We build and run automatic gluing cells in shoe factories, and we repair them ourselves.
Each cell needs a floor-mounted six-axis robot arm with a spray head that lays water-based glue on lasted uppers.

1. Volume: 1,500 arms a year.
2. Reach 1.45 m from the base's turning axis to the wrist centre. Payload 10 kg including the head, its centre of mass 100 mm ahead of the tool face and 75 mm off its axis.
3. The base turns at least 160° each way and the tool tilts at least 100° each way. With hoses fitted and the tool tilted up to 90°, the tool turns at least 200° each way.
4. Speed: 180, 180, 185, 385, 400 and 460°/s at the six joints, from the base outward.
5. The glue path repeats within 0.5 mm at the nozzle, also where joints reverse.
6. Our beds have three M16 threads: one 210 mm ahead of the turning axis, two 170 mm behind it and 420 mm apart. The rear two carry 35 mm locating sleeves, less than 10 mm high. Floor area: 750 × 550 mm.
7. Our hoists lift 320 kg.
8. Tool face to ISO 9409-1-40-4-M6.
9. The cabinet supplies six 230 V servo drives, 24 V and an RS-422 link. Joint positions must survive a power cut. All joints hold when the drives drop out, and staff can free one joint at a time.
10. Glue and air arrive at floor level at 6 bar. Glue must circulate up to the gun, which must be flushable.
11. IP54. Two shifts a day for five years without rewiring.
12. The wrist or any motor can be changed in the cell without dismantling the rest.
13. The maker has machining, sheet-metal, welding and assembly shops, with suppliers for castings, forgings, pressings, extrusions, mouldings, sintered parts, gears, heat treatment and electronics.

The designer's answer:

**What the arm must hold up**

1. The shoulder sets the size. Stretched level, with link masses estimated, it holds the payload (10 kg × 1.465 m), wrist (5 kg × 1.3 m), upper arm (26 kg × 0.8 m) and lower arm (19 kg × 0.35 m): about 480 Nm. The elbow holds about 130 Nm. Axes 4 and 5 hold 18 Nm (10 kg × 0.18 m), and axis 6 holds 7.4 Nm. I rate the joints at 560, 560, 200, 50, 35 and 12 Nm, with short peaks of 1,500, 1,500, 500, 130, 70 and 20 Nm.

**Reaching 1.45 m and folding back**

2. The shoulder stands 150 mm ahead of axis 1 and 486.5 mm up. Arms of 700 and 600 mm complete the reach. A forked lower arm would be stiffer, but its second leg would have to pass outside the elbow's motors and add mass. A parallel link would put the elbow motor low, but its rod would limit the elbow. The lower arm therefore stands on one side, and the elbow travels from −245° to +65°. No balancer is needed, as 480 Nm lies within the rating.

3. The base and frame are cast iron, for stiffness and damping. The lower arm, elbow housing, forearm and wrist fork are aluminium A356. In iron they would weigh about 2.7 times as much, all of it swung by axis 2.

**Torque round a hollow joint**

4. The harness must pass through the joints, so axes 1 to 3 turn on hollow axles with bores of 80, 72 and 40 mm. One gear stage cannot do it: 108:1 from a 13-tooth pinion needs 1,400 teeth, a wheel 1.4 m across even at module 1. Two spur stages fit. Bought hollow reducers would have less play, but each needs its own housing and is replaced whole. Here the frame is structure and gear case at once, and gears are replaced singly.

5. Motor torque through the ratios, before losses:
   - Axes 1 and 2: 167:13 and 134:16; 5.7 Nm × 107.6 = 613 Nm.
   - Axis 3: 140:12 and 131:17; 2.4 × 89.9 = 216 Nm.
   - Axis 4: 102:13 and 98:14; 1 × 54.9 = 55 Nm.
   - Axis 5: 41:1, giving 41 Nm.
   - Axis 6: 36:1, giving 36 Nm. Its module 2 mitre gears carry less, so the drive must hold it to 12 Nm, 20 at peak.

6. Taper roller bearings carry axes 1 to 3: 140 and 110 mm bores on axis 1, two of 110 on axis 2, two of 65 on axis 3. Twelve M10 screws of class 10.9 hold the lower arm to its axle. At about 40 kN each and friction of 0.12, they grip 2,600 Nm against the 1,500 Nm peak. But that puts 250 MPa under each washer, above the yield of even heat-treated A356 (about 200 MPa), so the grip would creep away. Steel rings under the heads, here and at the elbow, must spread the load.

**Lost motion at the nozzle**

7. The final pairs of axes 1 to 4 have teeth tapered by 2°. A spring pushes each pinion lengthwise until both flanks bear. At peak torque the main pair's thrust is 11.2 kN × tan 20° × tan 2° = 142 N; its spring gives 178 N. Each pinion has 2.5 mm of feed for wear and a back stop at 0.3 mm.

8. The first stages and the wrist gears run on fixed centres and keep some play. I accept this for simple gears on axes 4 and 6 and in axis 5's bevels only, and count it in the check.

**A slim wrist**

9. Motors 5 and 6 are 60 mm square. The wrist is 142 mm wide with a 30 mm slot, which leaves 56 mm a side, so they cannot sit there. They stand in the elbow and drive through two concentric shafts inside the forearm. On each side of the wrist a spur pair and a 14:64 bevel pair follow. The left crown wheel turns an idler, whose mitre gear turns the one on the flange.

10. The tilting body is 29 mm wide and runs in two sealed thin-section bearings. Peelable shims set each bevel mesh.

**Cables that twist, hoses that loop**

11. The harness rises through axle 1, crosses the frame's dry room, and passes through axle 2, the lower arm and axle 3. It is tied on both sides of each joint. Between the ties, fine-stranded wires and thin screened pairs lie loose and greased, so that each twists alone; a bound bundle would twist as one thick cable. Acetal liners keep them off the steel.

12. Glue and air run outside in one 42 mm conduit, so that a leak stays outside the cable rooms. It has 2,400 mm behind the forearm's holder and 1,280 mm in front. The bought gun has a return and a flushing port. It lies on a bracket of 10 mm aluminium plate.

**Holding and knowing the position**

13. Each motor has a resolver and a spring-applied brake. A battery-backed board in the base counts turns while the cabinet is off. Six buttons each release one brake from the 24 V supply. Polyurethane buffers end axes 2 and 3 at 2° beyond their ranges. Axis 1 turns a full circle and has a seat for an optional limiting pin.

**Making 1,500 a year**

- Base, frame and main gear covers: iron sand castings. Cores form the oil and cable rooms; pattern faces have draft and machined faces have stock.
- Lower arm, elbow housing, forearm nose and wrist fork: A356 sand castings.
- Forearm tube, elbow gear cover and frame cover: gravity die castings, the tube round a sand core.
- Gears: 16MnCr5. Spur teeth are hobbed and honed; bevel teeth are milled and lapped. The main final wheels, 3,000 a year, are drop-forged with their webs.
- Axles: 42CrMo4 tube, turned, with hardened and ground seal tracks.
- Hub and elbow covers: moulded ABS.
- Connector plate, tray and tie bars: laser-cut steel.
- Tool block, saddles and manifold: sawn aluminium bar. Nozzle and air cap: turned stainless steel.
- Bought: motors, bearings, seals, wave springs, shims, buffers, gun, fittings, sockets and the label at the buttons.

**Assembly**

1. Shrink the wheels on their shafts. Build both main trains into the frame. The axis 1 shafts go in together, in mesh.
2. Dowel and screw on the gear covers, then fit motors 1 and 2.
3. Lower the frame on the base and screw its axle down from below.
4. Fit the lower arm.
5. Build the elbow, forearm and wrist aside, add four motors, and screw this upper arm to the lower arm.
6. Draw in the harness, slide in the tray with its boards, and close the covers.
7. Fill with oil, set the zeros at the joint marks, and add the head and conduit.

**Service**

Each motor comes off with its pinion (motor 5 only once it has room to), after the oil is drained and the joint propped, as its brake goes with it. Six M5 screws hold the wrist. They lean outward by 15°, so a straight driver reaches each one as the forearm turns it to the top. The conduit and its holder come off first.

**Check against the brief**

- Reach: met, 150 + 700 + 600 = 1,450 mm.
- Payload: to be tested. On estimated masses the static torque is within every rating. I estimate 1,500 MPa on the main final flanks at peak torque, about the endurance limit of case-hardened teeth; their life over your work cycle has to be worked out.
- Travel: the joints allow ±180° at the base and ±115° of tilt; with head and conduit fitted, to be tested.
- Tool turn with hoses: ±225° up to 100° of tilt, an estimate to be tested. Past 106° the gun's tail can meet the forearm, and further winding can kink the conduit. The cell's paths must avoid both.
- Speed: missed at rated motor speed on axes 1 and 2. Motors 1 and 2 need 3,230 rpm, but 1.2 kW at 5.7 Nm means 2,010 rpm. Short runs above that are to be tested. Motor 4 needs 3,520 rpm, and 300 W at 1 Nm would give only 2,860. Motors 4 to 6 are therefore wound for 370 W at 1 Nm, which is 3,530 rpm. They draw 1.6 A, through leads of the size that carries 2.6 A to motor 3. Motor 5 also follows axis 4, and motor 6 follows axes 4 and 5. With all three at full speed together they would need about 3,300 and 5,600 rpm. Motors 1 and 2 must be wound for 3,230 rpm at 5.7 Nm (1.93 kW), which takes about 5.5 × 3,230 / 2,010 = 8.8 A. All drives, and the sockets and wiring of motors 1 and 2, have still to be checked for the extra current. Combined wrist moves must be slowed to suit motor 6.
- Repeatability: missed at worst. Play as cut gives up to 0.31 mm at the nozzle from axis 1, 0.28 from axis 2, 0.21 from axis 3, 0.09 from axis 4, 0.41 from axis 5 (1.6 mrad × 261 mm) and 0.24 from axis 6. Two joints that reverse together can pass 0.5 mm. Paths should approach edges from one side. Axes 1, 2, 3 and 5 need split, sprung wheels in their first stages, and axis 5 also in its spur pair; on axes 1 to 3 they must be wider, in deeper gear cases, to bear the springs' load too. That leaves 0.09 + 0.24 + 0.11 (axis 5's bevels) = 0.44 mm of play; wear and the wind-up from added friction come on top, so the changed arm is still to be tested against 0.5 mm.
- Bed: met; holes 210 mm ahead, 170 mm behind and 420 mm apart, with 35 mm sleeve seats 10 mm deep.
- Floor area: missed as drawn. The base takes 677 × 484 mm over the sockets, but the conduit's floor end makes it 568 mm wide and must move in by at least 18 mm.
- Mass: specified at 277 kg, my piece-by-piece estimate, which is under 320; to be weighed.
- Tool face: met in its hole circle, threads, dowel and centring diameters; the depth of its 4 mm recess is to be checked against the standard.
- Cabinet, holding and release: missed as drawn. The brake on motor 2 must hold 480 / 107.6 = 4.5 Nm, and release needs the 24 V supply. For a safe margin that brake must be ordered for 1.5 × 4.5 = 6.75 Nm, which may lengthen the motor. A battery must keep the buttons working in a power cut, to free a trapped person, and the freed motor's windings must be shorted, so that the arm sinks slowly. The motor's new length, the battery's size, place and charging, and the contacts that short the windings have still to be worked out. If someone is caught beneath, it must hang from a hoist before a button is pressed, and a yellow label below the buttons says so. Joint positions survive a power cut while the board's 2.6 Ah battery lasts; how long follows from the board's current, not yet known.
- Glue and air: ports provided; 6 bar tightness to be tested.
- IP54: to be tested.
- Five years without rewiring: to be tested. The harness twists by an estimated 650 to 800° a metre in axes 1 and 3, the arm's least certain point. Robot cables are commonly rated for 180 to 360°, so these need more free length or a maker's rating for 800° before release.
- Exchange in the cell: to be tested. Motors 3 to 6 lie under the elbow cover, and the wrist needs the conduit off first. Motor 5's pinion reaches in 45 mm, but motor 3 stands 42 mm behind that motor: a way past must be found, or motor 3 moved. The sprung wheels must let a new motor or wrist slide into mesh with the gear cases shut.
- Volume: the chosen processes suit 1,500 a year.

The model that follows lacks six changes: the stronger brake on motor 2, the release circuit's battery and shorting contacts, the faster winding of motors 1 and 2, the sprung wheels with their deeper gear cases, the steel rings under the arm's screws, and the conduit's new start. All of them hold up its release: the brake, release circuit and rings for your staff's safety, the motors and sprung wheels for speed and accuracy, the conduit for floor area.

design.py (build123d, millimetres) builds the pieces and their assembly, and ends with product, the parts list, where each made piece names the folder of its shop programs. Its other words: bodies: what moves as one, the first standing still; joins: how the copies of a body hold; joints: a tree, each at 0 in the pose drawn; couples: gears, screws, belts and cables; order: each copy with the way it comes from, and how far; show: about six seconds of the product at work; stands: false if it is held, hung or bolted down; mounted: what a wall, door or bench holds; yearly: how many are made in a year; spec: the ratings, loads, sizes and flows of such a product; drives: what moves each axis; tools: tool points with their payload; harnesses: wires and cables with their ends, holds and runs, cut to length; tolerances: datums, sizes and fits that matter, by piece. Part 1 of 5:

FILE: design.py
"""Six-axis industrial arm, 1.45 m reach and 10 kg payload, with a glue head.

Links are drawn in robot coordinates: X forward, Y to the robot's left, Z up.
A feature along an axis lies at a level on that axis and at a spot across it:
(Y, Z) for axis X, (X, Z) for axis Y, (X, Y) for axis Z.
An outline is a band laid counter-clockwise round circles (u, v, radius); a negative radius is a hollow corner.
"""
import math
from bisect import bisect
from collections import defaultdict, namedtuple
from functools import cache
from itertools import accumulate

from build123d import *


# Tapered teeth rise on a cone and have their shift at the datum; topped: by how many modules a pinion's tips are turned down at its big end; play: off each gear of a pair
Teeth = namedtuple("Teeth", "module count mate shift start end cone datum topped play", defaults=(0, 0, 0, 0.03))
Round = namedtuple("Round", "start outside inside edge teeth keys", defaults=((), 0.5, None, ()))  # steps: (d, to) or (d, end d, to)
Key = namedtuple("Key", "width height length sunk corner", defaults=(0,))  # round-ended, or square with its corners eased
Bevel = namedtuple("Bevel", "module count mate shift face run_out", defaults=(0,))  # run_out: how far the gaps go on into the hub
Bearing = namedtuple("Bearing", "name bore outside width kind", defaults=("",))
Seal = namedtuple("Seal", "bore outside width")
Motor = namedtuple("Motor", "name flange length pilot circle screw shaft stub bore grip grams rating")
Buffer = namedtuple("Buffer", "d length screw stud")  # a polyurethane cylinder on a threaded stud
Preload = namedtuple("Preload", "bearing washer shim spring")  # behind a floating bearing; each ring: bore, outside, width
Board = namedtuple("Board", "size at holes")
Seat = namedtuple("Seat", "axis spot face steps lead_ins", defaults=(1,))  # a stepped bore: (d, to), from its mouth inward; so many steps begin with a chamfer
Holes = namedtuple("Holes", "kind axis spots d top bottom")
Bolts = namedtuple("Bolts", "axis spots d length seat face standard", defaults=("ISO4762",))  # heads bear at seat, threads begin at face


def polar(radius, angle, centre=(0, 0)):
    return (centre[0] + radius * math.cos(math.radians(angle)), centre[1] + radius * math.sin(math.radians(angle)))


def bolt_circle(d, count, first=0, centre=(0, 0)):
    return [polar(d / 2, first + 360 * k / count, centre) for k in range(count)]


def oblong(u0, u1, v0, v1, r):
    return [(u1 - r, v0 + r, r), (u1 - r, v1 - r, r), (u0 + r, v1 - r, r), (u0 + r, v0 + r, r)]


def square(centre, side, r):
    return oblong(centre[0] - side / 2, centre[0] + side / 2, centre[1] - side / 2, centre[1] + side / 2, r)


def grown(circles, by):
    return [(u, v, r + by) for u, v, r in circles]


def swung(circles, angle, centre=(0, 0), side=1):
    """An outline turned about its origin and set on centre; side -1 mirrors it first."""
    return [(*polar(side * v, angle + 90, polar(u, angle, centre)), r) for u, v, r in circles[::side]]


def tapped(bolts, through=None):
    """The threads that take these screws: blind, or through to a level."""
    if through is not None:
        return Holes("tap through", bolts.axis, bolts.spots, bolts.d, bolts.face, through)
    depth = math.ceil(bolts.length - abs(bolts.face - bolts.seat) + 1.5 * PITCH[bolts.d])
    return Holes("tap", bolts.axis, bolts.spots, bolts.d, bolts.face, bolts.face + math.copysign(depth, bolts.face - bolts.seat))


def cleared(bolts, top, bottom):
    return Holes("through", bolts.axis, bolts.spots, CLEARANCE[bolts.d], top, bottom)


def sunk(bolts, top):
    return Holes("flat", bolts.axis, bolts.spots, COUNTERBORE[bolts.d], top, bolts.seat)


def motor_bolts(motor, axis, spot, face, side):
    return Bolts(axis, bolt_circle(motor.circle, 4, 45, spot), motor.screw, 20 if motor.screw == 6 else 16, face + side * MOTOR_FLANGE, face)


# ---------------------------------------------------------------- Axes
SHOULDER = (150, 486.5)  # X, Z of axis 2
LOWER_ARM, UPPER_ARM, WRIST = 700, 600, 65
POSE = (-5, 10, 24, 1, 56, 0)
RANGES = ((-180, 180), (-90, 120), (-245, 65), (-200, 200), (-115, 115), (-400, 400))
SPEEDS = (180, 180, 185, 385, 400, 460)

# ---------------------------------------------------------------- Shop sizes and standard parts
DRAFT, STOCK, LEAD_IN, DRILL_POINT = 1.5, 3, 0.5, 140
PRESSURE_ANGLE, BEVEL_BACKLASH, SHIFT, TAPER = 20, 0.01, 0.4, 2  # backlash: off each gear of a lapped pair, whose mesh is set by shims
QUENCH_GROWTH = 0.001  # of a gear's diameter, at most
PITCH = {3: 0.5, 4: 0.7, 5: 0.8, 6: 1, 8: 1.25, 10: 1.5, 12: 1.75, 16: 2}
TAP_DRILL = {3: 2.5, 4: 3.3, 5: 4.2, 6: 5, 8: 6.8, 10: 8.5, 12: 10.2}
CLEARANCE = {3: 3.4, 4: 4.5, 5: 5.5, 6: 6.6, 8: 9, 10: 11, 12: 13.5, 16: 18.5}
COUNTERBORE = {3: 6.5, 4: 8, 5: 10, 6: 11, 8: 15, 10: 18, 12: 20, 16: 32}
CAP_HEAD = {3: (5.5, 2.5), 4: (7, 3), 5: (8.5, 4), 6: (10, 5), 8: (13, 6), 10: (16, 8), 12: (18, 10), 16: (24, 14)}  # ISO 4762: head, key
BUTTON_HEAD = {4: (7.6, 2.5), 5: (9.5, 3)}  # ISO 7380: head, key
PLUG_THREAD, PLUG_HEAD, PLUG_SEAT = 10, 14, 17
KEY_3, KEY_4, KEY_5, KEY_6 = Key(3, 3, 8, 1.8), Key(4, 4, 12, 2.5), Key(5, 5, 10, 3), Key(6, 6, 18, 3.5)  # DIN 6885 A
KEY_14, KEY_18, KEY_32 = Key(14, 9, 14, 5.5, 3), Key(18, 11, 20, 7, 3), Key(32, 18, 24, 11, 4)  # DIN 6885 B
HARD_WASHERS = {8: (8.4, 15, 1.6), 10: (10.5, 18, 1.6)}  # ISO 7092, 300 HV
B32928 = Bearing("32928", 140, 190, 32, "taper roller bearing")
B32922 = Bearing("32922", 110, 150, 25, "taper roller bearing")
B32913 = Bearing("32913", 65, 90, 17, "taper roller bearing")
B71914 = Bearing("71914", 70, 100, 16, "angular contact ball bearing")
B71910 = Bearing("71910", 50, 72, 12, "angular contact ball bearing")
B06008 = Bearing("06008", 60, 76, 8, "sealed thin-section four-point ball bearing")
NU204 = Bearing("NU204", 20, 47, 14, "cylindrical roller bearing")
NA4901 = Bearing("NA4901", 12, 24, 13, "needle roller bearing")
B4201 = Bearing("4201", 12, 32, 14, "double-row ball bearing")
B3001 = Bearing("3001", 12, 28, 12, "double-row angular contact ball bearing")
B6204, B6301, B6001, B6000 = Bearing("6204", 20, 47, 14), Bearing("6301", 12, 37, 12), Bearing("6001", 12, 28, 8), Bearing("6000", 10, 26, 8)
B6804, B6802, B6901 = Bearing("6804", 20, 32, 7), Bearing("6802", 15, 24, 5), Bearing("6901", 12, 24, 6)
B629, B608 = Bearing("629", 9, 26, 8), Bearing("608", 8, 22, 7)
SEAL_140, SEAL_110, SEAL_80, SEAL_60 = Seal(140, 170, 12), Seal(110, 130, 12), Seal(80, 100, 7), Seal(60, 72, 6)
SEAL_20, SEAL_17, SEAL_10 = Seal(20, 32, 6), Seal(17, 24, 3), Seal(10, 14, 3)
MAIN_MOTOR = Motor("Main", 90, 185, 80, 100, 6, 22, 62, 11, 22, 6200, "1.2 kW, 5.7 Nm, 5.5 A")
ELBOW_MOTOR = Motor("Elbow", 80, 130, 70, 90, 5, 14, 22, 8, 16, 2900, "750 W, 2.4 Nm, 2.6 A")
WRIST_MOTOR = Motor("Wrist", 60, 118, 50, 70, 4, 14, 22, 8, 16, 1500, "370 W, 1 Nm, 1.6 A")
MOTOR_FLANGE, MOTOR_PILOT, MOTOR_CAP, CROSS_PIN, CROSS_PIN_AT = 8, 5, 0.76, 3, 8
TOWER_SOCKETS, SOCKET_RISE, SOCKET_MOUTH, SOCKET_SCREWS = (96, 165), 88, 20, 33  # the main motors' angled power and signal sockets, and the circle of their screws
FLAT_SOCKETS = (38, 14)  # the small motors' sockets, from their rear end

# ---------------------------------------------------------------- Gear trains of axes 1 and 2
# The final pairs of axes 1 to 4 have tapered teeth. A spring pushes each pinion shaft lengthwise through its roller bearing until both flanks bear.
# Each spring is stronger than the teeth's thrust at peak torque (142, 78 and 27 N), also when the shaft has used all of its feed.
# Its washer meets a shim on the seat's shoulder if a blow drives the shaft back; the shim is peeled to leave that gap at the wheel's tightest place.
# The shop cannot grind teeth: a gear finisher hones the hardened spur flanks and laps the bevel pairs
FEED, BACK_GAP = 2.5, 0.3
SPRING_WIRE, SPRING_D, SPRING_COILS, SPRING_FREE, SPRING_FITTED = 3.4, 42, 2, 34, 19  # 178 N
MAIN_PRELOAD = Preload(B6204, (37, 46.8, 2.5), (43, 46.8, 1.2), (SPRING_D - 2 * SPRING_WIRE, SPRING_D, SPRING_FITTED))
ELBOW_PRELOAD = Preload(B4201, (22, 31.8, 2), (28, 31.8, 1.2), (22.5, 27.5, 6))
MAIN_FINAL = Teeth(2, 134, 16, -SHIFT, 0, 32, -TAPER, 16)
MAIN_FIRST = Teeth(1, 167, 13, -SHIFT, 0, 16)


def shift_at(teeth, level):
    return teeth.shift + (level - teeth.datum) * math.tan(math.radians(teeth.cone)) / teeth.module


def tip(teeth, level=0):
    from_small_end = (level - teeth.start if teeth.cone > 0 else teeth.end - level) / (teeth.end - teeth.start)
    return round(teeth.module * (teeth.count + 2 * (1 + shift_at(teeth, level) - teeth.topped * from_small_end)), 2)


def tip_cone(teeth, edge=0.5):
    """The steps of a blank over tapered teeth."""
    first, last = tip(teeth, teeth.start + edge), tip(teeth, teeth.end - edge)
    return [(first - 2 * edge, first, teeth.start + edge), (first, last, teeth.end - edge), (last, last - 2 * edge, teeth.end)]


def backlash(teeth):
    """A gear on fixed centres is cut thinner by its running play and by all that the quench can add. A wedged pair has none."""
    return 0 if teeth.cone else round(teeth.play + QUENCH_GROWTH * teeth.module * teeth.count * math.tan(math.radians(PRESSURE_ANGLE)), 3)


def centres(teeth):
    return teeth.module * (teeth.count + teeth.mate) / 2


def pinion(wheel, start, end, cone=0, datum=0, topped=0):
    return Teeth(wheel.module, wheel.mate, wheel.count, -wheel.shift, start, end, cone, datum, topped)


def preload_seat(preload, axis, spot, face, back):
    """The floating bearing's seat, which ends in the back stop's shoulder, and the spring's pocket; back: the level of the bearing's rear face."""
    bearing, washer, shim, spring = preload
    way = math.copysign(1, back - face)
    return Seat(axis, spot, face, [(bearing.outside, back + way * (washer[2] + BACK_GAP + shim[2])), (shim[0], back + way * (washer[2] + spring[2]))])


def motor_pinion(motor, wheel, reaches, *journal):
    """Its shank is bonded and pinned in the rotor, so that no pressing force reaches the motor's bearings; reaches: from the flange of each motor that has it to the wheel."""
    teeth = pinion(wheel, min(reaches) - 1, max(reaches) + wheel.end - wheel.start + 1)
    return Round(motor.stub - motor.grip, [(motor.bore - 0.03, teeth.start), (tip(teeth), teeth.end), *journal], (), 0.3, teeth)


SHAFT_1, SHAFT_2 = polar(centres(MAIN_FINAL), 158), polar(centres(MAIN_FINAL), -74, SHOULDER)
MOTOR_1, MOTOR_2 = polar(centres(MAIN_FIRST), 225, SHAFT_1), polar(centres(MAIN_FIRST), -64, SHAFT_2)
MOTOR_1_Z, MOTOR_2_Y = 310, 5
CASE_1_Z, WHEEL_1_Z, WHEEL_2_Y = 192, 195, -27
MAIN_FINAL_WHEEL = Round(0, tip_cone(MAIN_FINAL), [(112, MAIN_FINAL.end)], 0.5, MAIN_FINAL, [(KEY_32, None)])
MAIN_WEB = (160, 242, 11, 4)  # recess: from and to diameter, depth, run of its sides
MAIN_FIRST_WHEEL = Round(0, [(tip(MAIN_FIRST), MAIN_FIRST.end), (43, 20)], [(22, 20)], 0.5, MAIN_FIRST, [(KEY_6, None)])
MAIN_PINION = pinion(MAIN_FINAL, FEED, 38, TAPER, WHEEL_1_Z - CASE_1_Z + MAIN_FINAL.datum, 0.1)
MAIN_SHAFT_END = 73
MAIN_PINION_SHAFT = Round(-NU204.width, [(20.01, 0), (25, FEED), *tip_cone(MAIN_PINION), (22.04, MAIN_SHAFT_END - B6204.width), (20.01, MAIN_SHAFT_END)], (), 0.4, MAIN_PINION, [(KEY_6, 48.5)])
MAIN_MOTOR_PINION = motor_pinion(MAIN_MOTOR, MAIN_FIRST, (64, 67))
# Each end of an axle that enters a lip seal has the lead-in cone of DIN 3760
AXLE_1 = Round(114, [(133, 140.02, 121), (140.02, 188), (152, 191), (174, WHEEL_1_Z), (112.09, 226), (110.02, 315), (110.02, 104.5, 320)], [(80, 320)], 0.8, None, [(KEY_32, 211)])
AXLE_2 = Round(-162, [(104.5, 110.02, -157), (110.02, -58), (112.09, WHEEL_2_Y), (121, -20), (110.02, 20), (110.02, 104.5, 25)], [(72, 25)], 0.8, None, [(KEY_32, -43)])
AXLE_SPACER = Round(0, [(121, 48)], [(110.2, 48)])
MAIN_SHIM, ELBOW_SHIM = (110.2, 121, 1), (65.2, 72, 1)  # peeled to the measured stack, which sets the taper bearings' preload

# ---------------------------------------------------------------- Base
BASE_R, BASE_REAR, BASE_FACE, BASE_SOLE, BASE_TOP, BASE_WALL = 242, -406, -402, 2, 100, 14
BASE_PLAN = [(0, 0, BASE_R), *oblong(BASE_REAR, 0, -BASE_R, BASE_R, 20)[2:]]
BASE_BOX, BASE_BOX_TOP = oblong(-408, -60, -140, 140, 15), 120
BASE_WINGS, BASE_WING_TOP = [oblong(-330, -212, 160, 234, 10), oblong(-330, -212, -234, -160, 10)], 112
BASE_SLOPE = [(-298, 116), (-390, 34), (-391, 26), (-420, 26), (-420, 116)]  # X, Z
BASE_RING_R, BASE_RING_TOP, COLLAR_R, COLLAR_BORE, COLLAR_TOP, BASE_HUB_TOP = 203, 108, 145, 252, 158, 126
BASE_RIB, COLLAR_BLEND = [(166, 0, 13), (142, 0, 13)], 4
BASE_ROOM, BASE_FLOOR, BASE_CEILING = [(0, 0, 120), (-376, 108, 15), (-376, -108, 15)], 12, 98
FLOOR_BLEND = 12  # the harness's loop slides in it
BASE_WINDOW = oblong(-108, 108, 22, 98, 10)
FOOT_FLOOR = 30
FOOT_BOLTS = Bolts("Z", [(210, 0), (-170, 210), (-170, -210)], 16, 60, FOOT_FLOOR + 2, 0)
FOOT_POCKETS = [oblong(178, 280, -42, 42, 12), oblong(-208, -132, 178, 280, 12), oblong(-208, -132, -280, -178, 12)]
AXLE_1_BOLTS = Bolts("Z", bolt_circle(110, 10, 18), 12, 35, BASE_CEILING + 1, AXLE_1.start)
BOTTOM_CAP = Seal(0, 140, 8)
BASE_SEATS = [Seat("Z", (0, 0), BASE_HUB_TOP, [(140.12, AXLE_1.start), (80, BASE_CEILING)]), Seat("Z", (0, 0), BASE_SOLE, [(BOTTOM_CAP.outside, BASE_FLOOR)])]
SLEEVE_SEATS = [Seat("Z", spot, 0, [(35, 10)]) for spot in FOOT_BOLTS.spots[1:]]  # for the foundation's locating sleeves
GASKET_SHEET, GASKET, PLATE = 1, 0.8, 5  # the gaskets' sheet, and what the screws squeeze it to
PLATE_X = BASE_FACE - GASKET - PLATE
PLATE_OUTLINE = oblong(-124, 124, 7, 113, 6)
PLATE_BOLTS = Bolts("X", [(y, z) for y in (-116, -39, 39, 116) for z in (14.5, 105.5)], 5, 12, PLATE_X, BASE_FACE)
BASE_EARTH = Bolts("Z", [(-59, 0)], 5, 8, BASE_CEILING, BASE_CEILING + 1)  # on a bare spot face, in line with the bottom cap's opening
BASE_HOLES = [cleared(FOOT_BOLTS, 0, FOOT_FLOOR), Holes("flat", "Z", FOOT_BOLTS.spots, COUNTERBORE[16], FOOT_FLOOR, FOOT_FLOOR - 1),
              cleared(AXLE_1_BOLTS, AXLE_1.start, BASE_CEILING), sunk(AXLE_1_BOLTS, BASE_CEILING), tapped(PLATE_BOLTS), Holes("flat", "Z", BASE_EARTH.spots, 20, BASE_CEILING, BASE_EARTH.face)]

# ---------------------------------------------------------------- Electrics in the base
POWER_AT, SIGNAL_AT, EARTH_AT = (-48, 72), (28, 72), (-92, 36)  # Y, Z
BUTTONS = [(y, z) for z in (85, 63) for y in (96, 76, 56)]  # the brake release of each axis
POWER_CUTOUT = oblong(POWER_AT[0] - 41, POWER_AT[0] + 41, POWER_AT[1] - 17.5, POWER_AT[1] + 17.5, 3)  # size 16 B panel housing
POWER_BOLTS = Bolts("X", [(POWER_AT[0] + y, POWER_AT[1] + z) for y in (-51.5, 51.5) for z in (-16, 16)], 4, 8, PLATE_X - 4, PLATE_X)
SIGNAL_BOLTS = Bolts("X", bolt_circle(35, 4, 45, SIGNAL_AT), 3, 6, PLATE_X - 3, PLATE_X)
SIGNAL_HOLE, BUTTON_HOLE, BUTTON_DEEP = 22, 12, 20
RELEASE_LABEL, LABEL_THICK = oblong(48, 104, 23, 51, 2), 0.8  # below the buttons
TRAY_Z, TRAY_SHEET, TRAY_WIDTH, TRAY_END, TRAY_FLANGE, TONGUE_END, TONGUE_WIDTH = 26, 2, 150, -215, 24, -125, 12
TRAY_BOLTS = Bolts("X", [(y, TRAY_Z + 16) for y in (-60, 0, 60)], 4, 6, PLATE_X + PLATE + TRAY_SHEET, PLATE_X + PLATE)
BOARD_THICK, STANDOFF, CLINCH_HOLE = 1.6, 8, 4.2
BOARD_Z = TRAY_Z + STANDOFF
MEASURING_BOARD = Board((90, 130), (-270, 0), [(x, y) for x in (-40, 40) for y in (-60, 60)])
BRAKE_BOARD = Board((50, 80), (-348, -30), [(x, y) for x in (-20, 20) for y in (-35, 35)])
BOARD_BOLTS = Bolts("Z", [(board.at[0] + x, board.at[1] + y) for board in (MEASURING_BOARD, BRAKE_BOARD) for x, y in board.holes], 3, 6, BOARD_Z + BOARD_THICK, BOARD_Z)
BATTERY, BATTERY_AT = (54, 18, 17), (-356, 45)
BATTERY_BOLTS = Bolts("Z", bolt_circle(62, 2, 0, BATTERY_AT), 3, 8, TRAY_Z + TRAY_SHEET + 3, TRAY_Z + TRAY_SHEET)
SOCKET_BACK = PLATE_X + 16
EARTH_BOLT = Bolts("X", [EARTH_AT], 5, 6, PLATE_X + PLATE + 1, PLATE_X + PLATE)
PLATE_HOLES = [Holes("tap through", "X", bolts.spots, bolts.d, PLATE_X, PLATE_X + PLATE) for bolts in (POWER_BOLTS, SIGNAL_BOLTS, TRAY_BOLTS, EARTH_BOLT)]
TRAY_HOLES = [cleared(TRAY_BOLTS, TRAY_BOLTS.seat, TRAY_BOLTS.face), Holes("through", "Z", BOARD_BOLTS.spots + BATTERY_BOLTS.spots, CLINCH_HOLE, TRAY_Z + TRAY_SHEET, TRAY_Z)]
TIE_BAR, TIE_HOLES, TIE_REACH = (48, 12, 2), (0, 9), 31
TIE_BAR_OUTLINE = oblong(-7, TIE_BAR[0] - 7, -TIE_BAR[1] / 2, TIE_BAR[1] / 2, 3)

# ---------------------------------------------------------------- Frame and its covers
FRAME_PARTING, CASE_WALL, CASE_1_TOP, CASE_2_Y, CASE_2_BACK = -27, 24, 262, -108, -8
CASE_1 = [(0, 0, 168), (*SHAFT_1, 112), (-238, 100, 45), (-235, FRAME_PARTING, 55), (-246, -66, 40)]
CASE_2 = [(*SHOULDER, 168), (*SHAFT_2, 114)]
ROOM_1_TOP, ROOM_2_BACK, FRAME_WALL, CASE_FLANGE = 249, -24, 10, 22
DECK, DECK_Y = oblong(-274, 98, 240, 296, 14), (-80, 94)
TOWER = [(*SHOULDER, 90), (-85, 368, 32), (-95, 306, 22), (80, 306, 22), (132, 356, -30)]
TOWER_Y, TOWER_BACK, TOWER_WALL, TOWER_BLEND = 100, -88, 18, 12
BULGE, BULGE_Y = [(232, 242, 44), (150, 226, 37)], -72
EAR, EAR_HOLE, EAR_Y = [(-20, 575, 30), (10, 490, 20), (60, 600, 20)], 25, -50
AXLE_1_BOSS, AXLE_2_BOSS = 319, 24
GROMMETS, GROMMET_HOLE = [(0, 0.66, 58), (3, 0.7, 58)], 22  # side of the tower, share of its length, Y
COVER_1_Z, COVER_1_BOSS, COVER_2_Y, COVER_2_BOSS, COVER_2_PADS = 183, 137, -117, -150, -126
COVER_1_BOLTS = Bolts("Z", [*(polar(156, a) for a in (-105, -70, -35, 0, 35, 70, 100)), polar(100, 100, SHAFT_1), (-261, 124), (-274, 35), (-266, -86), (-145, -118)], 8, 20, COVER_1_Z + 1, CASE_1_Z)
COVER_2_BOLTS = Bolts("Y", [*(polar(155, a, SHOULDER) for a in range(-14, 227, 30)), *(polar(101, a, SHAFT_2) for a in (-134, -94, -44, -4))], 8, 20, COVER_2_Y + 2, CASE_2_Y)
COVER_1_DOWELS, COVER_2_DOWELS = [polar(156, 52), (-205, -103)], [polar(155, 91, SHOULDER), polar(101, -114, SHAFT_2)]
COVER_1_PLUGS, COVER_2_PLUGS = [(-240, 20)], [polar(122, 75, SHOULDER), polar(68, -100, SHAFT_2)]
FILLER_AT, FILLER_Z, MOTOR_ROOM_TOP = (-235, 66), 292, 282  # axis 1 is filled from the deck and drained through its cover
# Beyond each end of axes 2 and 3 a buffer is pressed squarely between a lug of the lower arm and a cast abutment; those of axis 2 ride on the lug. Outlines: along the arm from its axis, and across it.
STOP_MARGIN, MAIN_BUFFER, ELBOW_BUFFER = 2, Buffer(25, 30, 6, 12), Buffer(25, 20, 6, 12)  # degrees beyond each range
STOP_2_R, STOP_2_Y, STOP_LUG_HALF, ABUTMENT_2_Y = 114, -134.5, 20, -146
STOP_2_FACE = STOP_LUG_HALF + MAIN_BUFFER.length
ABUTMENT_2 = grown([(62, STOP_2_FACE + 5, 5), (124, STOP_2_FACE + 5, 5), (116, 68, 8), (48, 76, 6)], (COVER_2_Y - STOP_2_Y) * math.tan(math.radians(DRAFT)))
ABUTMENTS_2 = [swung(ABUTMENT_2, 90 - end + side * STOP_MARGIN, SHOULDER, side) for end, side in zip(RANGES[1], (1, -1))]
STOP_1, STOP_1_Z = (-166, 0), 166  # the seat of the pin that a cell fits to limit axis 1: it meets the base's rib
FRAME_COVER_Y, FRAME_COVER_FLANGE, FRAME_COVER_WALL = 125, 7, 4
FRAME_COVER = grown(TOWER, -3.5)
FRAME_COVER_BOLTS = Bolts("Y", [*(polar(79, a, SHOULDER) for a in (-65, 0, 65, 130)), (0, 464), polar(21, 150, TOWER[1]), (-102, 298), (87, 298), (91, 360)], 6, 16, TOWER_Y + GASKET + 6, TOWER_Y)
FRAME_COVER_HOLES = [cleared(FRAME_COVER_BOLTS, TOWER_Y + GASKET, FRAME_COVER_BOLTS.seat + 1), sunk(FRAME_COVER_BOLTS, FRAME_COVER_BOLTS.seat + 1)]
FRAME_SEATS = [Seat("Z", (0, 0), ROOM_1_TOP, [(150, 301), (130, 315), (114, AXLE_1_BOSS)], 2),
               Seat("Y", SHOULDER, ROOM_2_BACK, [(150, 5), (130, 19), (114, AXLE_2_BOSS)], 2),
               preload_seat(MAIN_PRELOAD, "Z", SHAFT_1, ROOM_1_TOP, CASE_1_Z + MAIN_SHAFT_END),
               Seat("Y", SHAFT_2, ROOM_2_BACK, [(46.97, -10), (36, -7)]),
               Seat("Z", MOTOR_1, MOTOR_1_Z, [(80.04, MOTOR_1_Z - 6)]),
               Seat("Y", MOTOR_2, MOTOR_2_Y, [(80.04, MOTOR_2_Y - 6)])]
MOTOR_1_BOLTS, MOTOR_2_BOLTS = motor_bolts(MAIN_MOTOR, "Z", MOTOR_1, MOTOR_1_Z, 1), motor_bolts(MAIN_MOTOR, "Y", MOTOR_2, MOTOR_2_Y, 1)


def tie_bolts(spot, heading, face):
    return Bolts("Y", [polar(along, heading, spot) for along in TIE_HOLES], 4, 8, face + TIE_BAR[2], face)


FRAME_TIE = ((52, 425), 240, 22)  # first screw, heading and face of the tie bar
FRAME_HOLES = [tapped(COVER_1_BOLTS), tapped(COVER_2_BOLTS), tapped(FRAME_COVER_BOLTS), tapped(MOTOR_1_BOLTS), tapped(MOTOR_2_BOLTS), tapped(tie_bolts(*FRAME_TIE)),
               Holes("ream", "Z", COVER_1_DOWELS, 8, CASE_1_Z, CASE_1_Z + 12), Holes("ream", "Y", COVER_2_DOWELS, 8, CASE_2_Y, CASE_2_Y + 12),
               Holes("through", "Z", [MOTOR_1], 25, MOTOR_1_Z - 6, ROOM_1_TOP), Holes("flat", "Y", [MOTOR_2], 25, MOTOR_2_Y - 6, -80),
               Holes("flat", "Z", [FILLER_AT], PLUG_SEAT, FILLER_Z + 3, FILLER_Z), Holes("tap through", "Z", [FILLER_AT], PLUG_THREAD, FILLER_Z, MOTOR_ROOM_TOP),
               Holes("through", "Y", [EAR[0][:2]], EAR_HOLE, FRAME_PARTING, EAR_Y)]
COVER_1_SEATS = [Seat("Z", (0, 0), CASE_1_Z, [(190, 156), (170, 141), (144, COVER_1_BOSS)], 2), Seat("Z", SHAFT_1, CASE_1_Z, [(46.97, 178), (36, 175)])]
COVER_1_HOLES = [cleared(COVER_1_BOLTS, CASE_1_Z, COVER_1_Z), sunk(COVER_1_BOLTS, COVER_1_Z), Holes("ream through", "Z", COVER_1_DOWELS, 8.02, CASE_1_Z, COVER_1_Z),
                 Holes("tap through", "Z", COVER_1_PLUGS, PLUG_THREAD, CASE_1_Z, COVER_1_Z), Holes("flat", "Z", COVER_1_PLUGS, PLUG_SEAT, COVER_1_Z, COVER_1_Z + 1)]
COVER_2_SEATS = [Seat("Y", SHOULDER, CASE_2_Y + STOCK, [(150, -133), (130, -147), (114, COVER_2_BOSS)], 2), preload_seat(MAIN_PRELOAD, "Y", SHAFT_2, -84, ROOM_2_BACK - MAIN_SHAFT_END)]
COVER_2_HOLES = [cleared(COVER_2_BOLTS, CASE_2_Y, COVER_2_Y), sunk(COVER_2_BOLTS, COVER_2_Y), Holes("ream through", "Y", COVER_2_DOWELS, 8.02, CASE_2_Y, COVER_2_Y),
                 Holes("tap through", "Y", COVER_2_PLUGS, PLUG_THREAD, COVER_2_Y, CASE_2_Y + STOCK), Holes("flat", "Y", COVER_2_PLUGS, PLUG_SEAT, COVER_2_Y, COVER_2_Y + 1)]
STOP_1_SEAT = Seat("Z", STOP_1, STOP_1_Z, [(19.97, STOP_1_Z + 16)])

# ---------------------------------------------------------------- Lower arm, from axis 2
ARM_ROWS = [(0, -238, -163, 74, 5), (116, -239, -164, 73, 5), (236, -229, -158, 68, 5), (353, -214, -146, 63, 5),
            (466, -201, -134, 57, 5), (540, -195, -129, 54, 5), (630, -194, -126, 54, 5), (700, -194, -126, 56, 5)]  # Z, Y from, Y to, half width, fullness
ARM_WALL, HUB_ROOM = 9, 116
ARM_HUBS = [((0, 0), 78, -243, -152), ((0, LOWER_ARM), 72, -201, -120)]  # centre, radius, outer face, inner face
STOP_LUG = oblong(-172, STOP_2_Y + MAIN_BUFFER.d / 2, STOP_2_R - 15, STOP_2_R + 15, 5)
STOP_3_R, STOP_3_Y = 131, -113
ELBOW_LUG, ELBOW_LUG_HALF = oblong(-135, -105, LOWER_ARM - STOP_3_R - 15, LOWER_ARM - STOP_3_R + 15, 4), 16
ARM_BOSS, ARM_BOSS_HALF = oblong(-232, -219, 255, 279, 5), 12
ARM_CAP, ARM_CAP_AT, ARM_CAP_Y = Seal(0, 62, 7), (0, 350), -157
ARM_TIE = ((0, 368), -90, -195)
ARM_EARTH = Bolts("Y", [(-18, 350)], 5, 8, ARM_TIE[2] + 1, ARM_TIE[2])
GUARD, GUARD_X, GUARD_HIGH = oblong(-184, -140, 545, 600, 6), 56, 18
GUARD_BOLTS = Bolts("X", [(-162, 557), (-162, 588)], 5, 16, GUARD_X + 8, GUARD_X)
# The screws of both hubs are of class 10.9, on hard washers; a dowel clocks each hub on its axle
HUB_2_FLOOR, HUB_3_FLOOR, HUB_DOWEL = -180, -144, 6
AXLE_2_BOLTS = Bolts("Y", bolt_circle(91, 12, 15), 10, 35, HUB_2_FLOOR - HARD_WASHERS[10][2], AXLE_2.start)
AXLE_3_BOLTS = Bolts("Y", bolt_circle(60, 10, 18), 8, 25, HUB_3_FLOOR - HARD_WASHERS[8][2], -130)
AXLE_2_DOWEL, AXLE_3_DOWEL = (-45, 0), (-31, 0)
AXLE_2_HOLES = [tapped(AXLE_2_BOLTS), Holes("ream", "Y", [AXLE_2_DOWEL], HUB_DOWEL, AXLE_2_BOLTS.face, AXLE_2_BOLTS.face + 9)]
HUB_COVER_D, HUB_DOME_D, HUB_COVER_HIGH, HUB_COVER_WALL, HUB_COVER_BLEND, HUB_COVER_CIRCLE = 142, 120, 15, 2.5, 1.5, 131
HUB_BOLTS = [Bolts("Y", bolt_circle(HUB_COVER_CIRCLE, 4, 45, centre), 4, 10, face - HUB_COVER_WALL, face, "ISO7380") for centre, _, face, _ in ARM_HUBS]
ARM_SEATS = [Seat("Y", (0, 0), -243, [(HUB_ROOM, HUB_2_FLOOR)]), Seat("Y", (0, LOWER_ARM), -201, [(HUB_ROOM, HUB_3_FLOOR)]),
             Seat("Y", (0, 0), -152, [(110.12, AXLE_2_BOLTS.face), (72, HUB_2_FLOOR)]), Seat("Y", (0, LOWER_ARM), -120, [(80.04, AXLE_3_BOLTS.face), (40, HUB_3_FLOOR)]),
             Seat("Y", ARM_CAP_AT, -140, [(ARM_CAP.outside, ARM_CAP_Y), (56, -164)])]
ELBOW_BOLTS = AXLE_3_BOLTS._replace(spots=[(x, z + LOWER_ARM) for x, z in AXLE_3_BOLTS.spots])
ARM_HOLES = [cleared(AXLE_2_BOLTS, AXLE_2_BOLTS.face, HUB_2_FLOOR), cleared(ELBOW_BOLTS, ELBOW_BOLTS.face, HUB_3_FLOOR),
             *(Holes("ream", "Y", [(x, z + rise)], HUB_DOWEL + 0.02, face, face - 9) for (x, z), rise, face in ((AXLE_2_DOWEL, 0, AXLE_2_BOLTS.face), (AXLE_3_DOWEL, LOWER_ARM, AXLE_3_BOLTS.face))),
             *map(tapped, HUB_BOLTS), tapped(tie_bolts(*ARM_TIE)), tapped(ARM_EARTH), tapped(GUARD_BOLTS, 44)]

# ---------------------------------------------------------------- Gear trains of axes 3 to 6, from axis 3
FINAL_3, FINAL_4 = Teeth(1.25, 131, 17, -SHIFT, -88, -61, -TAPER, -74.5), Teeth(1.25, 98, 14, -0.45, 169, 183, TAPER, 176)
FIRST_3, FIRST_4 = Teeth(0.8, 140, 12, -SHIFT, 3, 13), Teeth(0.8, 102, 13, -SHIFT, 3, 11)
FIRST_5, FIRST_6 = Teeth(0.8, 117, 13, -SHIFT, 136, 144), Teeth(0.8, 102, 13, -SHIFT, 124, 132)
SHAFT_3, SHAFT_4 = polar(centres(FINAL_3), 205), polar(centres(FINAL_4), -90)
SHAFT_3_Y, SHAFT_4_X, MOTOR_3_Y, MOTORS_X, ROOM_3_FLOOR = -45, 144, -24, 100, -46
NEEDLES_3, NEEDLES_4 = 46, 43  # where the needle bearing begins on each pinion shaft
MOTOR_3, MOTOR_4 = polar(centres(FIRST_3), 105, SHAFT_3), polar(centres(FIRST_4), -53, SHAFT_4)
MOTOR_5, MOTOR_6 = polar(centres(FIRST_5), 68), polar(centres(FIRST_6), -65)
ELBOW_PINION = pinion(FINAL_3, FIRST_3.end, NEEDLES_3 - FEED, -TAPER, SHAFT_3_Y - FINAL_3.datum, 0.15)
ROLL_PINION = pinion(FINAL_4, 22, NEEDLES_4 - FEED, -TAPER, FINAL_4.datum - SHAFT_4_X, 0.15)
ELBOW_PINION_SHAFT = Round(-B4201.width, [(12.01, 0), (14.03, 13), *tip_cone(ELBOW_PINION), (15.5, NEEDLES_3), (12.01, NEEDLES_3 + NA4901.width)], (), 0.3, ELBOW_PINION, [(KEY_5, 6.5)])
ROLL_PINION_SHAFT = Round(-B4201.width, [(12.01, 0), (14.03, 13), (16, ROLL_PINION.start), *tip_cone(ROLL_PINION), (14.5, NEEDLES_4), (12.01, NEEDLES_4 + NA4901.width)], (), 0.3, ROLL_PINION, [(KEY_5, 6.5)])
FINAL_WHEEL_3 = Round(-92, [(72, FINAL_3.start), *tip_cone(FINAL_3)], [(64.96, FINAL_3.end)], 0.4, FINAL_3, [(KEY_18, None)])
FINAL_WHEEL_4 = Round(169, [*tip_cone(FINAL_4), (55, 186)], [(48, 186)], 0.4, FINAL_4, [(KEY_14, None)])
FIRST_WHEEL_3 = Round(1, [(26, FIRST_3.start), (tip(FIRST_3), 13)], [(14, 13)], 0.3, FIRST_3, [(KEY_5, None)])
FIRST_WHEEL_4 = Round(FIRST_4.start, [(tip(FIRST_4), FIRST_4.end), (26, 13)], [(14, 13)], 0.3, FIRST_4, [(KEY_5, None)])
FIRST_WHEEL_5 = Round(136, [(tip(FIRST_5), 144), (28, 148)], [(18, 148)], 0.3, FIRST_5, [(KEY_3, None)])
FIRST_WHEEL_6 = Round(121, [(14, 20, 124), (tip(FIRST_6), 132)], [(8.99, 132)], 0.3, FIRST_6, [(KEY_3, None)])
ELBOW_MOTOR_PINION = motor_pinion(ELBOW_MOTOR, FIRST_3, [MOTOR_3_Y - SHAFT_3_Y + FIRST_3.start])
SHORT_PINION = motor_pinion(WRIST_MOTOR, FIRST_6, [FIRST_6.start - MOTORS_X])
MIDDLE_PINION = motor_pinion(WRIST_MOTOR, FIRST_5, [FIRST_5.start - MOTORS_X])
PILOT_END = 192  # the long pinion runs on into a bearing in the nose
LONG_PINION = motor_pinion(WRIST_MOTOR, FIRST_4, [SHAFT_4_X + FIRST_4.start - MOTORS_X], (8.005, PILOT_END - MOTORS_X))
# The bearings of axis 3 stand back to back, so the warm housing's growth in length makes up for its growth across.
AXLE_3_END, OUTER_CUP, INNER_CUP = -24, -92, -43
AXLE_3 = Round(AXLE_3_BOLTS.face, [(75.5, 80, -126), (80, -110), (72, OUTER_CUP - B32913.width), (65.02, AXLE_3_END)], [(40, AXLE_3_END)], 0.4, None, [(KEY_18, -75.5)])
ELBOW_SPACER = Round(FINAL_3.end, [(70, INNER_CUP - ELBOW_SHIM[2])], [(65.2, INNER_CUP - ELBOW_SHIM[2])], 0.3)
AXLE_3_BOSS = -16.5
CLAMP_RING = Round(INNER_CUP + B32913.width, [(72, -25), (77.4, 80, -22.7), (80, AXLE_3_BOSS)], [(65.07, AXLE_3_END + 0.5), (40, AXLE_3_BOSS)], 0.4)
CLAMP_RING_BOLTS = Bolts("Y", bolt_circle(53, 6, 30), 5, 16, AXLE_3_BOSS, AXLE_3_END)
CLAMP_RING_HOLES = [cleared(CLAMP_RING_BOLTS, AXLE_3_BOSS, AXLE_3_END + 0.5)]
AXLE_3_HOLES = [tapped(AXLE_3_BOLTS), Holes("ream", "Y", [AXLE_3_DOWEL], HUB_DOWEL, AXLE_3.start, AXLE_3.start + 9), tapped(CLAMP_RING_BOLTS)]
OUTER_SHAFT = Round(133, [(18.03, 148), (20.01, 174), (22, 470), (20.01, 486), (18.03, 497)], [(SEAL_10.outside, 136), (12, 497)], 0.3, None, [(KEY_3, 142), (KEY_3, 491.5)])
INNER_SHAFT = Round(113, [(9.005, 132), (10.01, 140), (11, 498), (10.01, 535)], (), 0.2, None, [(KEY_3, 126.5), (KEY_3, 506)])

# ---------------------------------------------------------------- Liners, which keep the harness off the axles' bores and screw heads
BASE_LINER = Round(86, [(88, BASE_CEILING), (80.08, 112), (79, 323)], [(82, 72, 92), (72, 319), (72, 76, 323)])
SHOULDER_LINER = Round(-192, [(71, 5), (72.08, 25), (82, 29)], [(68, 64, -188), (64, 23), (64, 76, 29)])
ELBOW_LINER = Round(-154, [(44, HUB_3_FLOOR), (40.08, -132), (39.5, -13)], [(41, 35.5, -149), (35.5, -15), (35.5, 37, -13)])

# ---------------------------------------------------------------- Elbow, from axis 3
ELBOW_PARTING, ELBOW_PLATE, CASE_3_Y, CASE_3_WALL, COVER_3_Y, COVER_3_BOSS, NOSE_X = -30, -56, -89, 15, -98, -118, 165
CASE_3 = [(0, 0, 101), (*MOTOR_3, 54), (*SHAFT_3, 76)]
CASE_3_FOOT = [CASE_3[0], *grown(CASE_3[1:], 14)]  # the gear case widens toward the rear as it runs into the dish
HOOD = [(230, 15, 80), (-108, 24, 80), (-85, -47, 100), (230, -71, 80)]
DISH_LEAN, DISH_EDGE = 14, 30  # the housing's side is dished, and carries the cover's dome on to the gear case
DISH_FLOOR, DISH_END, CASE_3_BACK, ELBOW_BOSSES = -47, 93, -37, -42
COVER_3_CONE = (168, 114)  # the diameters of its foot and its top
FOAM, FOAM_GAP = 3, 2  # closed-cell foam seals the cover all round, and takes up the casting's scatter
HOOD_Y, HOOD_TOP, HOOD_EDGE, HOOD_WALL, HOOD_DRAFT, HOOD_END = ELBOW_PARTING + FOAM_GAP, 120, 60, 3, 3, 165
HOOD_PLAY, LIP_WALL, LIP_Y, HOOD_PAD_Y, FOAM_TAPE = 0.3, 7, -17, -18, (151, 157)  # the play is that on the milled screw pads
HOOD_NOTCH, HOOD_NOTCH_Y, HOOD_NOTCH_EDGE, SHUT_OFF = oblong(-260, -34, -220, -36, 14), 28, 6, 3
HOOD_SCREWS, HOOD_SCREW_Y = [(0, 0.5), (0, 0.91), (1, 0.5), (2, 0.09), (2, 0.5)], -23  # side of the cover, share of its length
HOOD_SCREW, HOOD_SCREW_REACH = 4, 14
FRONT_WALL_X, FRONT_WALL_BACK = 150, -80
LIP_ROOM = [(140, 78, 8), *grown(HOOD[1:3], -HOOD_WALL - LIP_WALL - 1), (140, -131, 8)]
MOTOR_BLOCK, MOTOR_BLOCK_Y, MOTOR_BLOCK_FOOT = oblong(95, 160, -138, 84, 10), (-62, 62), oblong(94, 158, -144, 92, 4)
WHEEL_BULGE = oblong(92, 160, -122, 56, 20)  # over the first wheels of the wrist drives
NOSE = [(0, 0, 78), (*SHAFT_4, 57), (*MOTOR_4, 28)]
NOSE_FACE, NOSE_EARS, NOSE_ROOM, SNOUT_R, SNOUT_END, SNOUT_BLEND = 202, 192, 185, 61, 245, 6
NOSE_BOLTS = Bolts("X", [(54, 74), (-54, 58), (-54, -100), (72, -62)], 8, 35, NOSE_EARS - 5, NOSE_X)
NOSE_DOWELS, NOSE_PLUG = [(-66, -25), (38, 62)], (-32, -84)
NOSE_LUG, NOSE_LUG_X = [(22, 66, 8), (30, 20, 8), (78, 12, 8), (80, 36, 8)], 232
LUG_THREAD_AT, LUG_THREAD_Z = (221, 76), 42  # a spot-faced M6 for the user's equipment
HOLDER_PAD, HOLDER_PAD_X, HOLDER_Z = oblong(-24, 24, 50, 86, 7), 240, 82
HOLDER_AT, HOLDER_TURN, HOLDER_TILT, HOLDER_RISE, HOLDER_D, HOLDER_WIDTH, HOLDER_FEET = (210, 0), 45, 6, 35, 60, 44, 26
HOLDER_BOLTS = Bolts("Z", bolt_circle(HOLDER_FEET, 2, HOLDER_TURN, HOLDER_AT), 5, 12, HOLDER_Z + 5, HOLDER_Z)
COVER_3_BOLTS = Bolts("Y", [*(polar(93, a) for a in (-72, -24, 24, 66, 108)), polar(46, 130, MOTOR_3), *(polar(68, a, SHAFT_3) for a in (185, 245))], 6, 20, COVER_3_Y + 1, CASE_3_Y)
COVER_3_DOWELS, COVER_3_PLUGS = [polar(93, 45), polar(68, 215, SHAFT_3)], [(-85, 35), (-60, -75)]
STOP_3_FACE = [(STOP_3_R + along, ELBOW_LUG_HALF + ELBOW_BUFFER.length + 5, 5) for along in (-15, 15)]  # one abutment on the housing ends both ways of axis 3
ABUTMENT_3 = grown([circle for end, side in zip(RANGES[2][::-1], (1, -1)) for circle in swung(STOP_3_FACE, end - 90 + side * STOP_MARGIN, side=side)],
                   (ELBOW_PARTING - STOP_3_Y) * math.tan(math.radians(DRAFT)))
ABUTMENT_3_WEB = oblong(92, 130, -9, 9, 3)  # ties it to the gear case
MOTOR_3_PAD = square(MOTOR_3, 82, 8.5)
MOTOR_3_WEB = oblong(-68, -42, -22, 28, 4)  # from the motor's pad to the axle's boss
MOTOR_3_BOLTS = motor_bolts(ELBOW_MOTOR, "Y", MOTOR_3, MOTOR_3_Y, 1)
WRIST_MOTOR_BOLTS = [motor_bolts(WRIST_MOTOR, "X", spot, MOTORS_X, -1) for spot in (MOTOR_4, MOTOR_5, MOTOR_6)]
ELBOW_TIE = ((120, 3), 180, 60)
WHEEL_ROOM_X, WHEEL_ROOM_R, SHAFT_4_ROOM_R = 121, 51, 45
NOSE_ROOM_OUTLINE = [(0, 0, 66), (*SHAFT_4, SHAFT_4_ROOM_R + 1), (*MOTOR_4, 18)]
ELBOW_SEATS = [Seat("Y", (0, 0), AXLE_3_BOSS, [(100, -24), (89.96, INNER_CUP), (82, ROOM_3_FLOOR)], 2), preload_seat(ELBOW_PRELOAD, "Y", SHAFT_3, ROOM_3_FLOOR, SHAFT_3_Y + B4201.width),
               Seat("Y", MOTOR_3, MOTOR_3_Y, [(70.04, MOTOR_3_Y - 6)]), Seat("X", (0, 0), WHEEL_ROOM_X, [(26, 110), (20, 108)]),
               preload_seat(ELBOW_PRELOAD, "X", SHAFT_4, SHAFT_4_X, SHAFT_4_X - B4201.width), *(Seat("X", spot, MOTORS_X, [(50.04, MOTORS_X + 6)]) for spot in (MOTOR_4, MOTOR_5, MOTOR_6))]
ELBOW_HOLES = [tapped(COVER_3_BOLTS), tapped(MOTOR_3_BOLTS), tapped(NOSE_BOLTS), *map(tapped, WRIST_MOTOR_BOLTS), tapped(tie_bolts(*ELBOW_TIE)),
               Holes("ream", "Y", COVER_3_DOWELS, 6, CASE_3_Y, CASE_3_Y + 9), Holes("ream", "X", NOSE_DOWELS, 6, NOSE_X, NOSE_X - 9),
               Holes("through", "Y", [MOTOR_3], 17, MOTOR_3_Y - 6, ROOM_3_FLOOR), Holes("flat", "X", [MOTOR_4, MOTOR_5], 17, MOTORS_X + 6, 147),
               Holes("flat", "X", [MOTOR_6], 17, MOTORS_X + 6, 135)]
COVER_3_SEATS = [Seat("Y", (0, 0), COVER_3_BOSS, [(100, -110), (89.96, OUTER_CUP), (82, CASE_3_Y)], 2), Seat("Y", SHAFT_3, CASE_3_Y, [(28, SHAFT_3_Y - NEEDLES_3), (23.98, -104), (19, -107)], 2)]
COVER_3_HOLES = [cleared(COVER_3_BOLTS, CASE_3_Y, COVER_3_Y), sunk(COVER_3_BOLTS, COVER_3_Y), Holes("ream through", "Y", COVER_3_DOWELS, 6.02, CASE_3_Y, COVER_3_Y),
                 Holes("tap through", "Y", COVER_3_PLUGS, PLUG_THREAD, CASE_3_Y, COVER_3_Y), Holes("flat", "Y", COVER_3_PLUGS, PLUG_SEAT, COVER_3_Y, COVER_3_Y + 1)]

NOSE_SEATS = [Seat("X", (0, 0), SNOUT_END, [(100, 220), (88, 217)]), Seat("X", (0, 0), NOSE_ROOM, [(72, 198), (64, 217)]), Seat("X", SHAFT_4, NOSE_ROOM, [(23.98, 200), (19, 203)]),
              Seat("X", MOTOR_4, NOSE_ROOM, [(21.98, PILOT_END + 1)])]
NOSE_HOLES = [cleared(NOSE_BOLTS, NOSE_X, NOSE_EARS), sunk(NOSE_BOLTS, NOSE_FACE), Holes("ream", "X", NOSE_DOWELS, 6.02, NOSE_X, NOSE_X + 9), tapped(HOLDER_BOLTS),
              Holes("tap through", "X", [NOSE_PLUG], PLUG_THREAD, NOSE_FACE, NOSE_ROOM), Holes("flat", "X", [NOSE_PLUG], PLUG_SEAT, NOSE_FACE, NOSE_FACE - 1),
              Holes("flat", "Z", [LUG_THREAD_AT], 12, LUG_THREAD_Z + 9, LUG_THREAD_Z), Holes("tap", "Z", [LUG_THREAD_AT], 6, LUG_THREAD_Z, LUG_THREAD_Z - 12)]

# ---------------------------------------------------------------- Forearm, from axis 3
FORK_X = -116  # the wrist's rear face, from axis 5
TUBE_END = UPPER_ARM + FORK_X
FOREARM = Round(159, [(45, 167), (42.6, 170), (47.98, 187), (50.01, 199), (58, 219), (70.01, 247), (112, 94, 446), (94, 122, 474), (122, TUBE_END)],
                [(32, 174), (27, 250), (27, 97, 272), (97, 82, 440), (82, 27, 464), (27, 470), (32, TUBE_END)], 0.5, None, [(KEY_14, 177.5)])
SEAL_SLEEVE = Round(236, [(SEAL_80.bore, 247)], [(69.91, 247)])  # a hard track for the lip, shrunk on the aluminium tube
# The nut clamps wheel, inner ring and shim solid against the tube's shoulder. The shim alone sets the pair's preload; the wheel slides off its key to change it.
LOCKNUT, ROLL_SHIM = (45, 65, 10, 1.5), (50.2, 56, 1)  # KM 9: thread, outside, width, pitch
# The wrist's screws lean outward. The tube turns freely until its motor is on, and a straight driver passes over tube and nose to the screw that stands at the top.
# Each screw has its origin where it crosses the joint face.
FORK_BOLT_ANGLES, FORK_BOLT_R, FORK_BOLT_LEAN = (45, 90, 135, 225, 270, 315), 51, 15
FORK_BOLT = Bolts("X", [(0, 0)], 5, 20, -10, 0)
HEAD_POCKET, HEAD_POCKET_FLOOR = oblong(-36, FORK_BOLT.seat, -7.5, 7.5, 3), -5.5
FORK_BOLT_HOLE, FORK_BOLT_THREAD = cleared(FORK_BOLT, FORK_BOLT.seat, 1), tapped(FORK_BOLT)._replace(top=-1)
FORK_DOWELS = [(0, 36), (0, -36)]
FOREARM_HOLES = [Holes("ream", "X", FORK_DOWELS, 6, TUBE_END, TUBE_END - 9)]

# ---------------------------------------------------------------- Wrist, from axis 5
NECK_ROWS = [(FORK_X - 2, -61, 61, 61, 2), (-100, -61, 61, 60, 2), (-80, -59, 59, 55, 2.3), (-58, -57, 57, 50, 3), (-35, -56, 56, 48, 3.8), (-5, -56, 56, 48, 4.5)]  # X, Y from, Y to, half height, fullness
BARREL_R, CHEEK, SLOT, TILT_R, TILT_WIDTH, TILT_END, TILT_TOP = 54, 60, 30, 53, 29, 51, 51
SLOT_FLOOR, BARREL_BLEND, CHEEK_LIP, CHEEK_CROWN = -TILT_R - 3, 20, 51, 40  # from their crown the cheeks fall to the slot, so that the flange runs 3 to 4 clear of them
CHEEK_FACE_R = 66
SCOOP, SCOOP_R = (-48, 76), 41  # X, Z of the hollow behind the slot, above and below
WRIST_COVER_HIGH, WRIST_COVER_DOME, WRIST_COVER_FLAT = 11, 20, 74
# Each cover is screwed into its cheek with a pin spanner, on flange sealant, and a pilot centres it
CHEEK_THREAD, CHEEK_PITCH, CHEEK_ROOM, CHEEK_PILOT, COVER_THREAD_END = 100, 1, 99, (100.5, 57.5), 52
OFFSET, SPUR_FLOOR = 35, -86
SPUR_ROOM = [(OFFSET, 0, 20.5), (-OFFSET, 0, 20.5)]
SPUR = Teeth(1, 35, 35, 0, 4, 12, play=0.015)
WRIST_SPUR = Round(0, [(15, 19, 2), (19, 4), (tip(SPUR), 12), (19, 27), (19, 15, 29)], [(9.99, 29)], 0.3, SPUR, [(KEY_3, None)])
OUTER_SPUR = Round(486, [(27, 489), (tip(SPUR), 497)], [(18, 497)], 0.3, SPUR._replace(start=489, end=497), [(KEY_3, None)])
CROWN, BEVEL_PINION, MITRE = Bevel(1.5, 64, 14, -SHIFT, 9), Bevel(1.5, 14, 64, SHIFT, 9), Bevel(2, 17, 17, 0, 8, 2)
WRIST_SHIM, BEVEL_SHIM, TILT_SHIM = (12.1, 15.5, 1), (22, 27.9, 1), (60.2, 65, 1)  # peeled to set each bevel gear's mesh and each bearing stack's preload
BEVEL_SEAT = -51
BEVEL_SHAFT = Round(-115, [(10.01, SPUR_FLOOR + 0.5), (12.01, BEVEL_SEAT + WRIST_SHIM[2]), (16, -49)], (), 0.3, None, [(KEY_3, -100)])
BEVEL_SPACER = Round(0, [(27.9, 14)], [(23, 14)], 0.3)
CROWN_WEB, CROWN_BACK, CROWN_BORE, MITRE_FACE, MITRE_HEEL, MITRE_BACK, MITRE_HUB = -11, -17, 30, -11, -19.5, -27, 21  # from the cone's apex
TRUNNION_FACE, TILT_SEAL_Y, TILT_BEARING_Y, CROWN_SEAT = 12, 15.5, 22, OFFSET - CROWN_WEB
TRUNNION_SHOULDER = TILT_BEARING_Y + B06008.width + TILT_SHIM[2]
IDLER_BOLTS = Bolts("Y", bolt_circle(46, 6), 4, 12, OFFSET - CROWN_BACK, CROWN_SEAT)
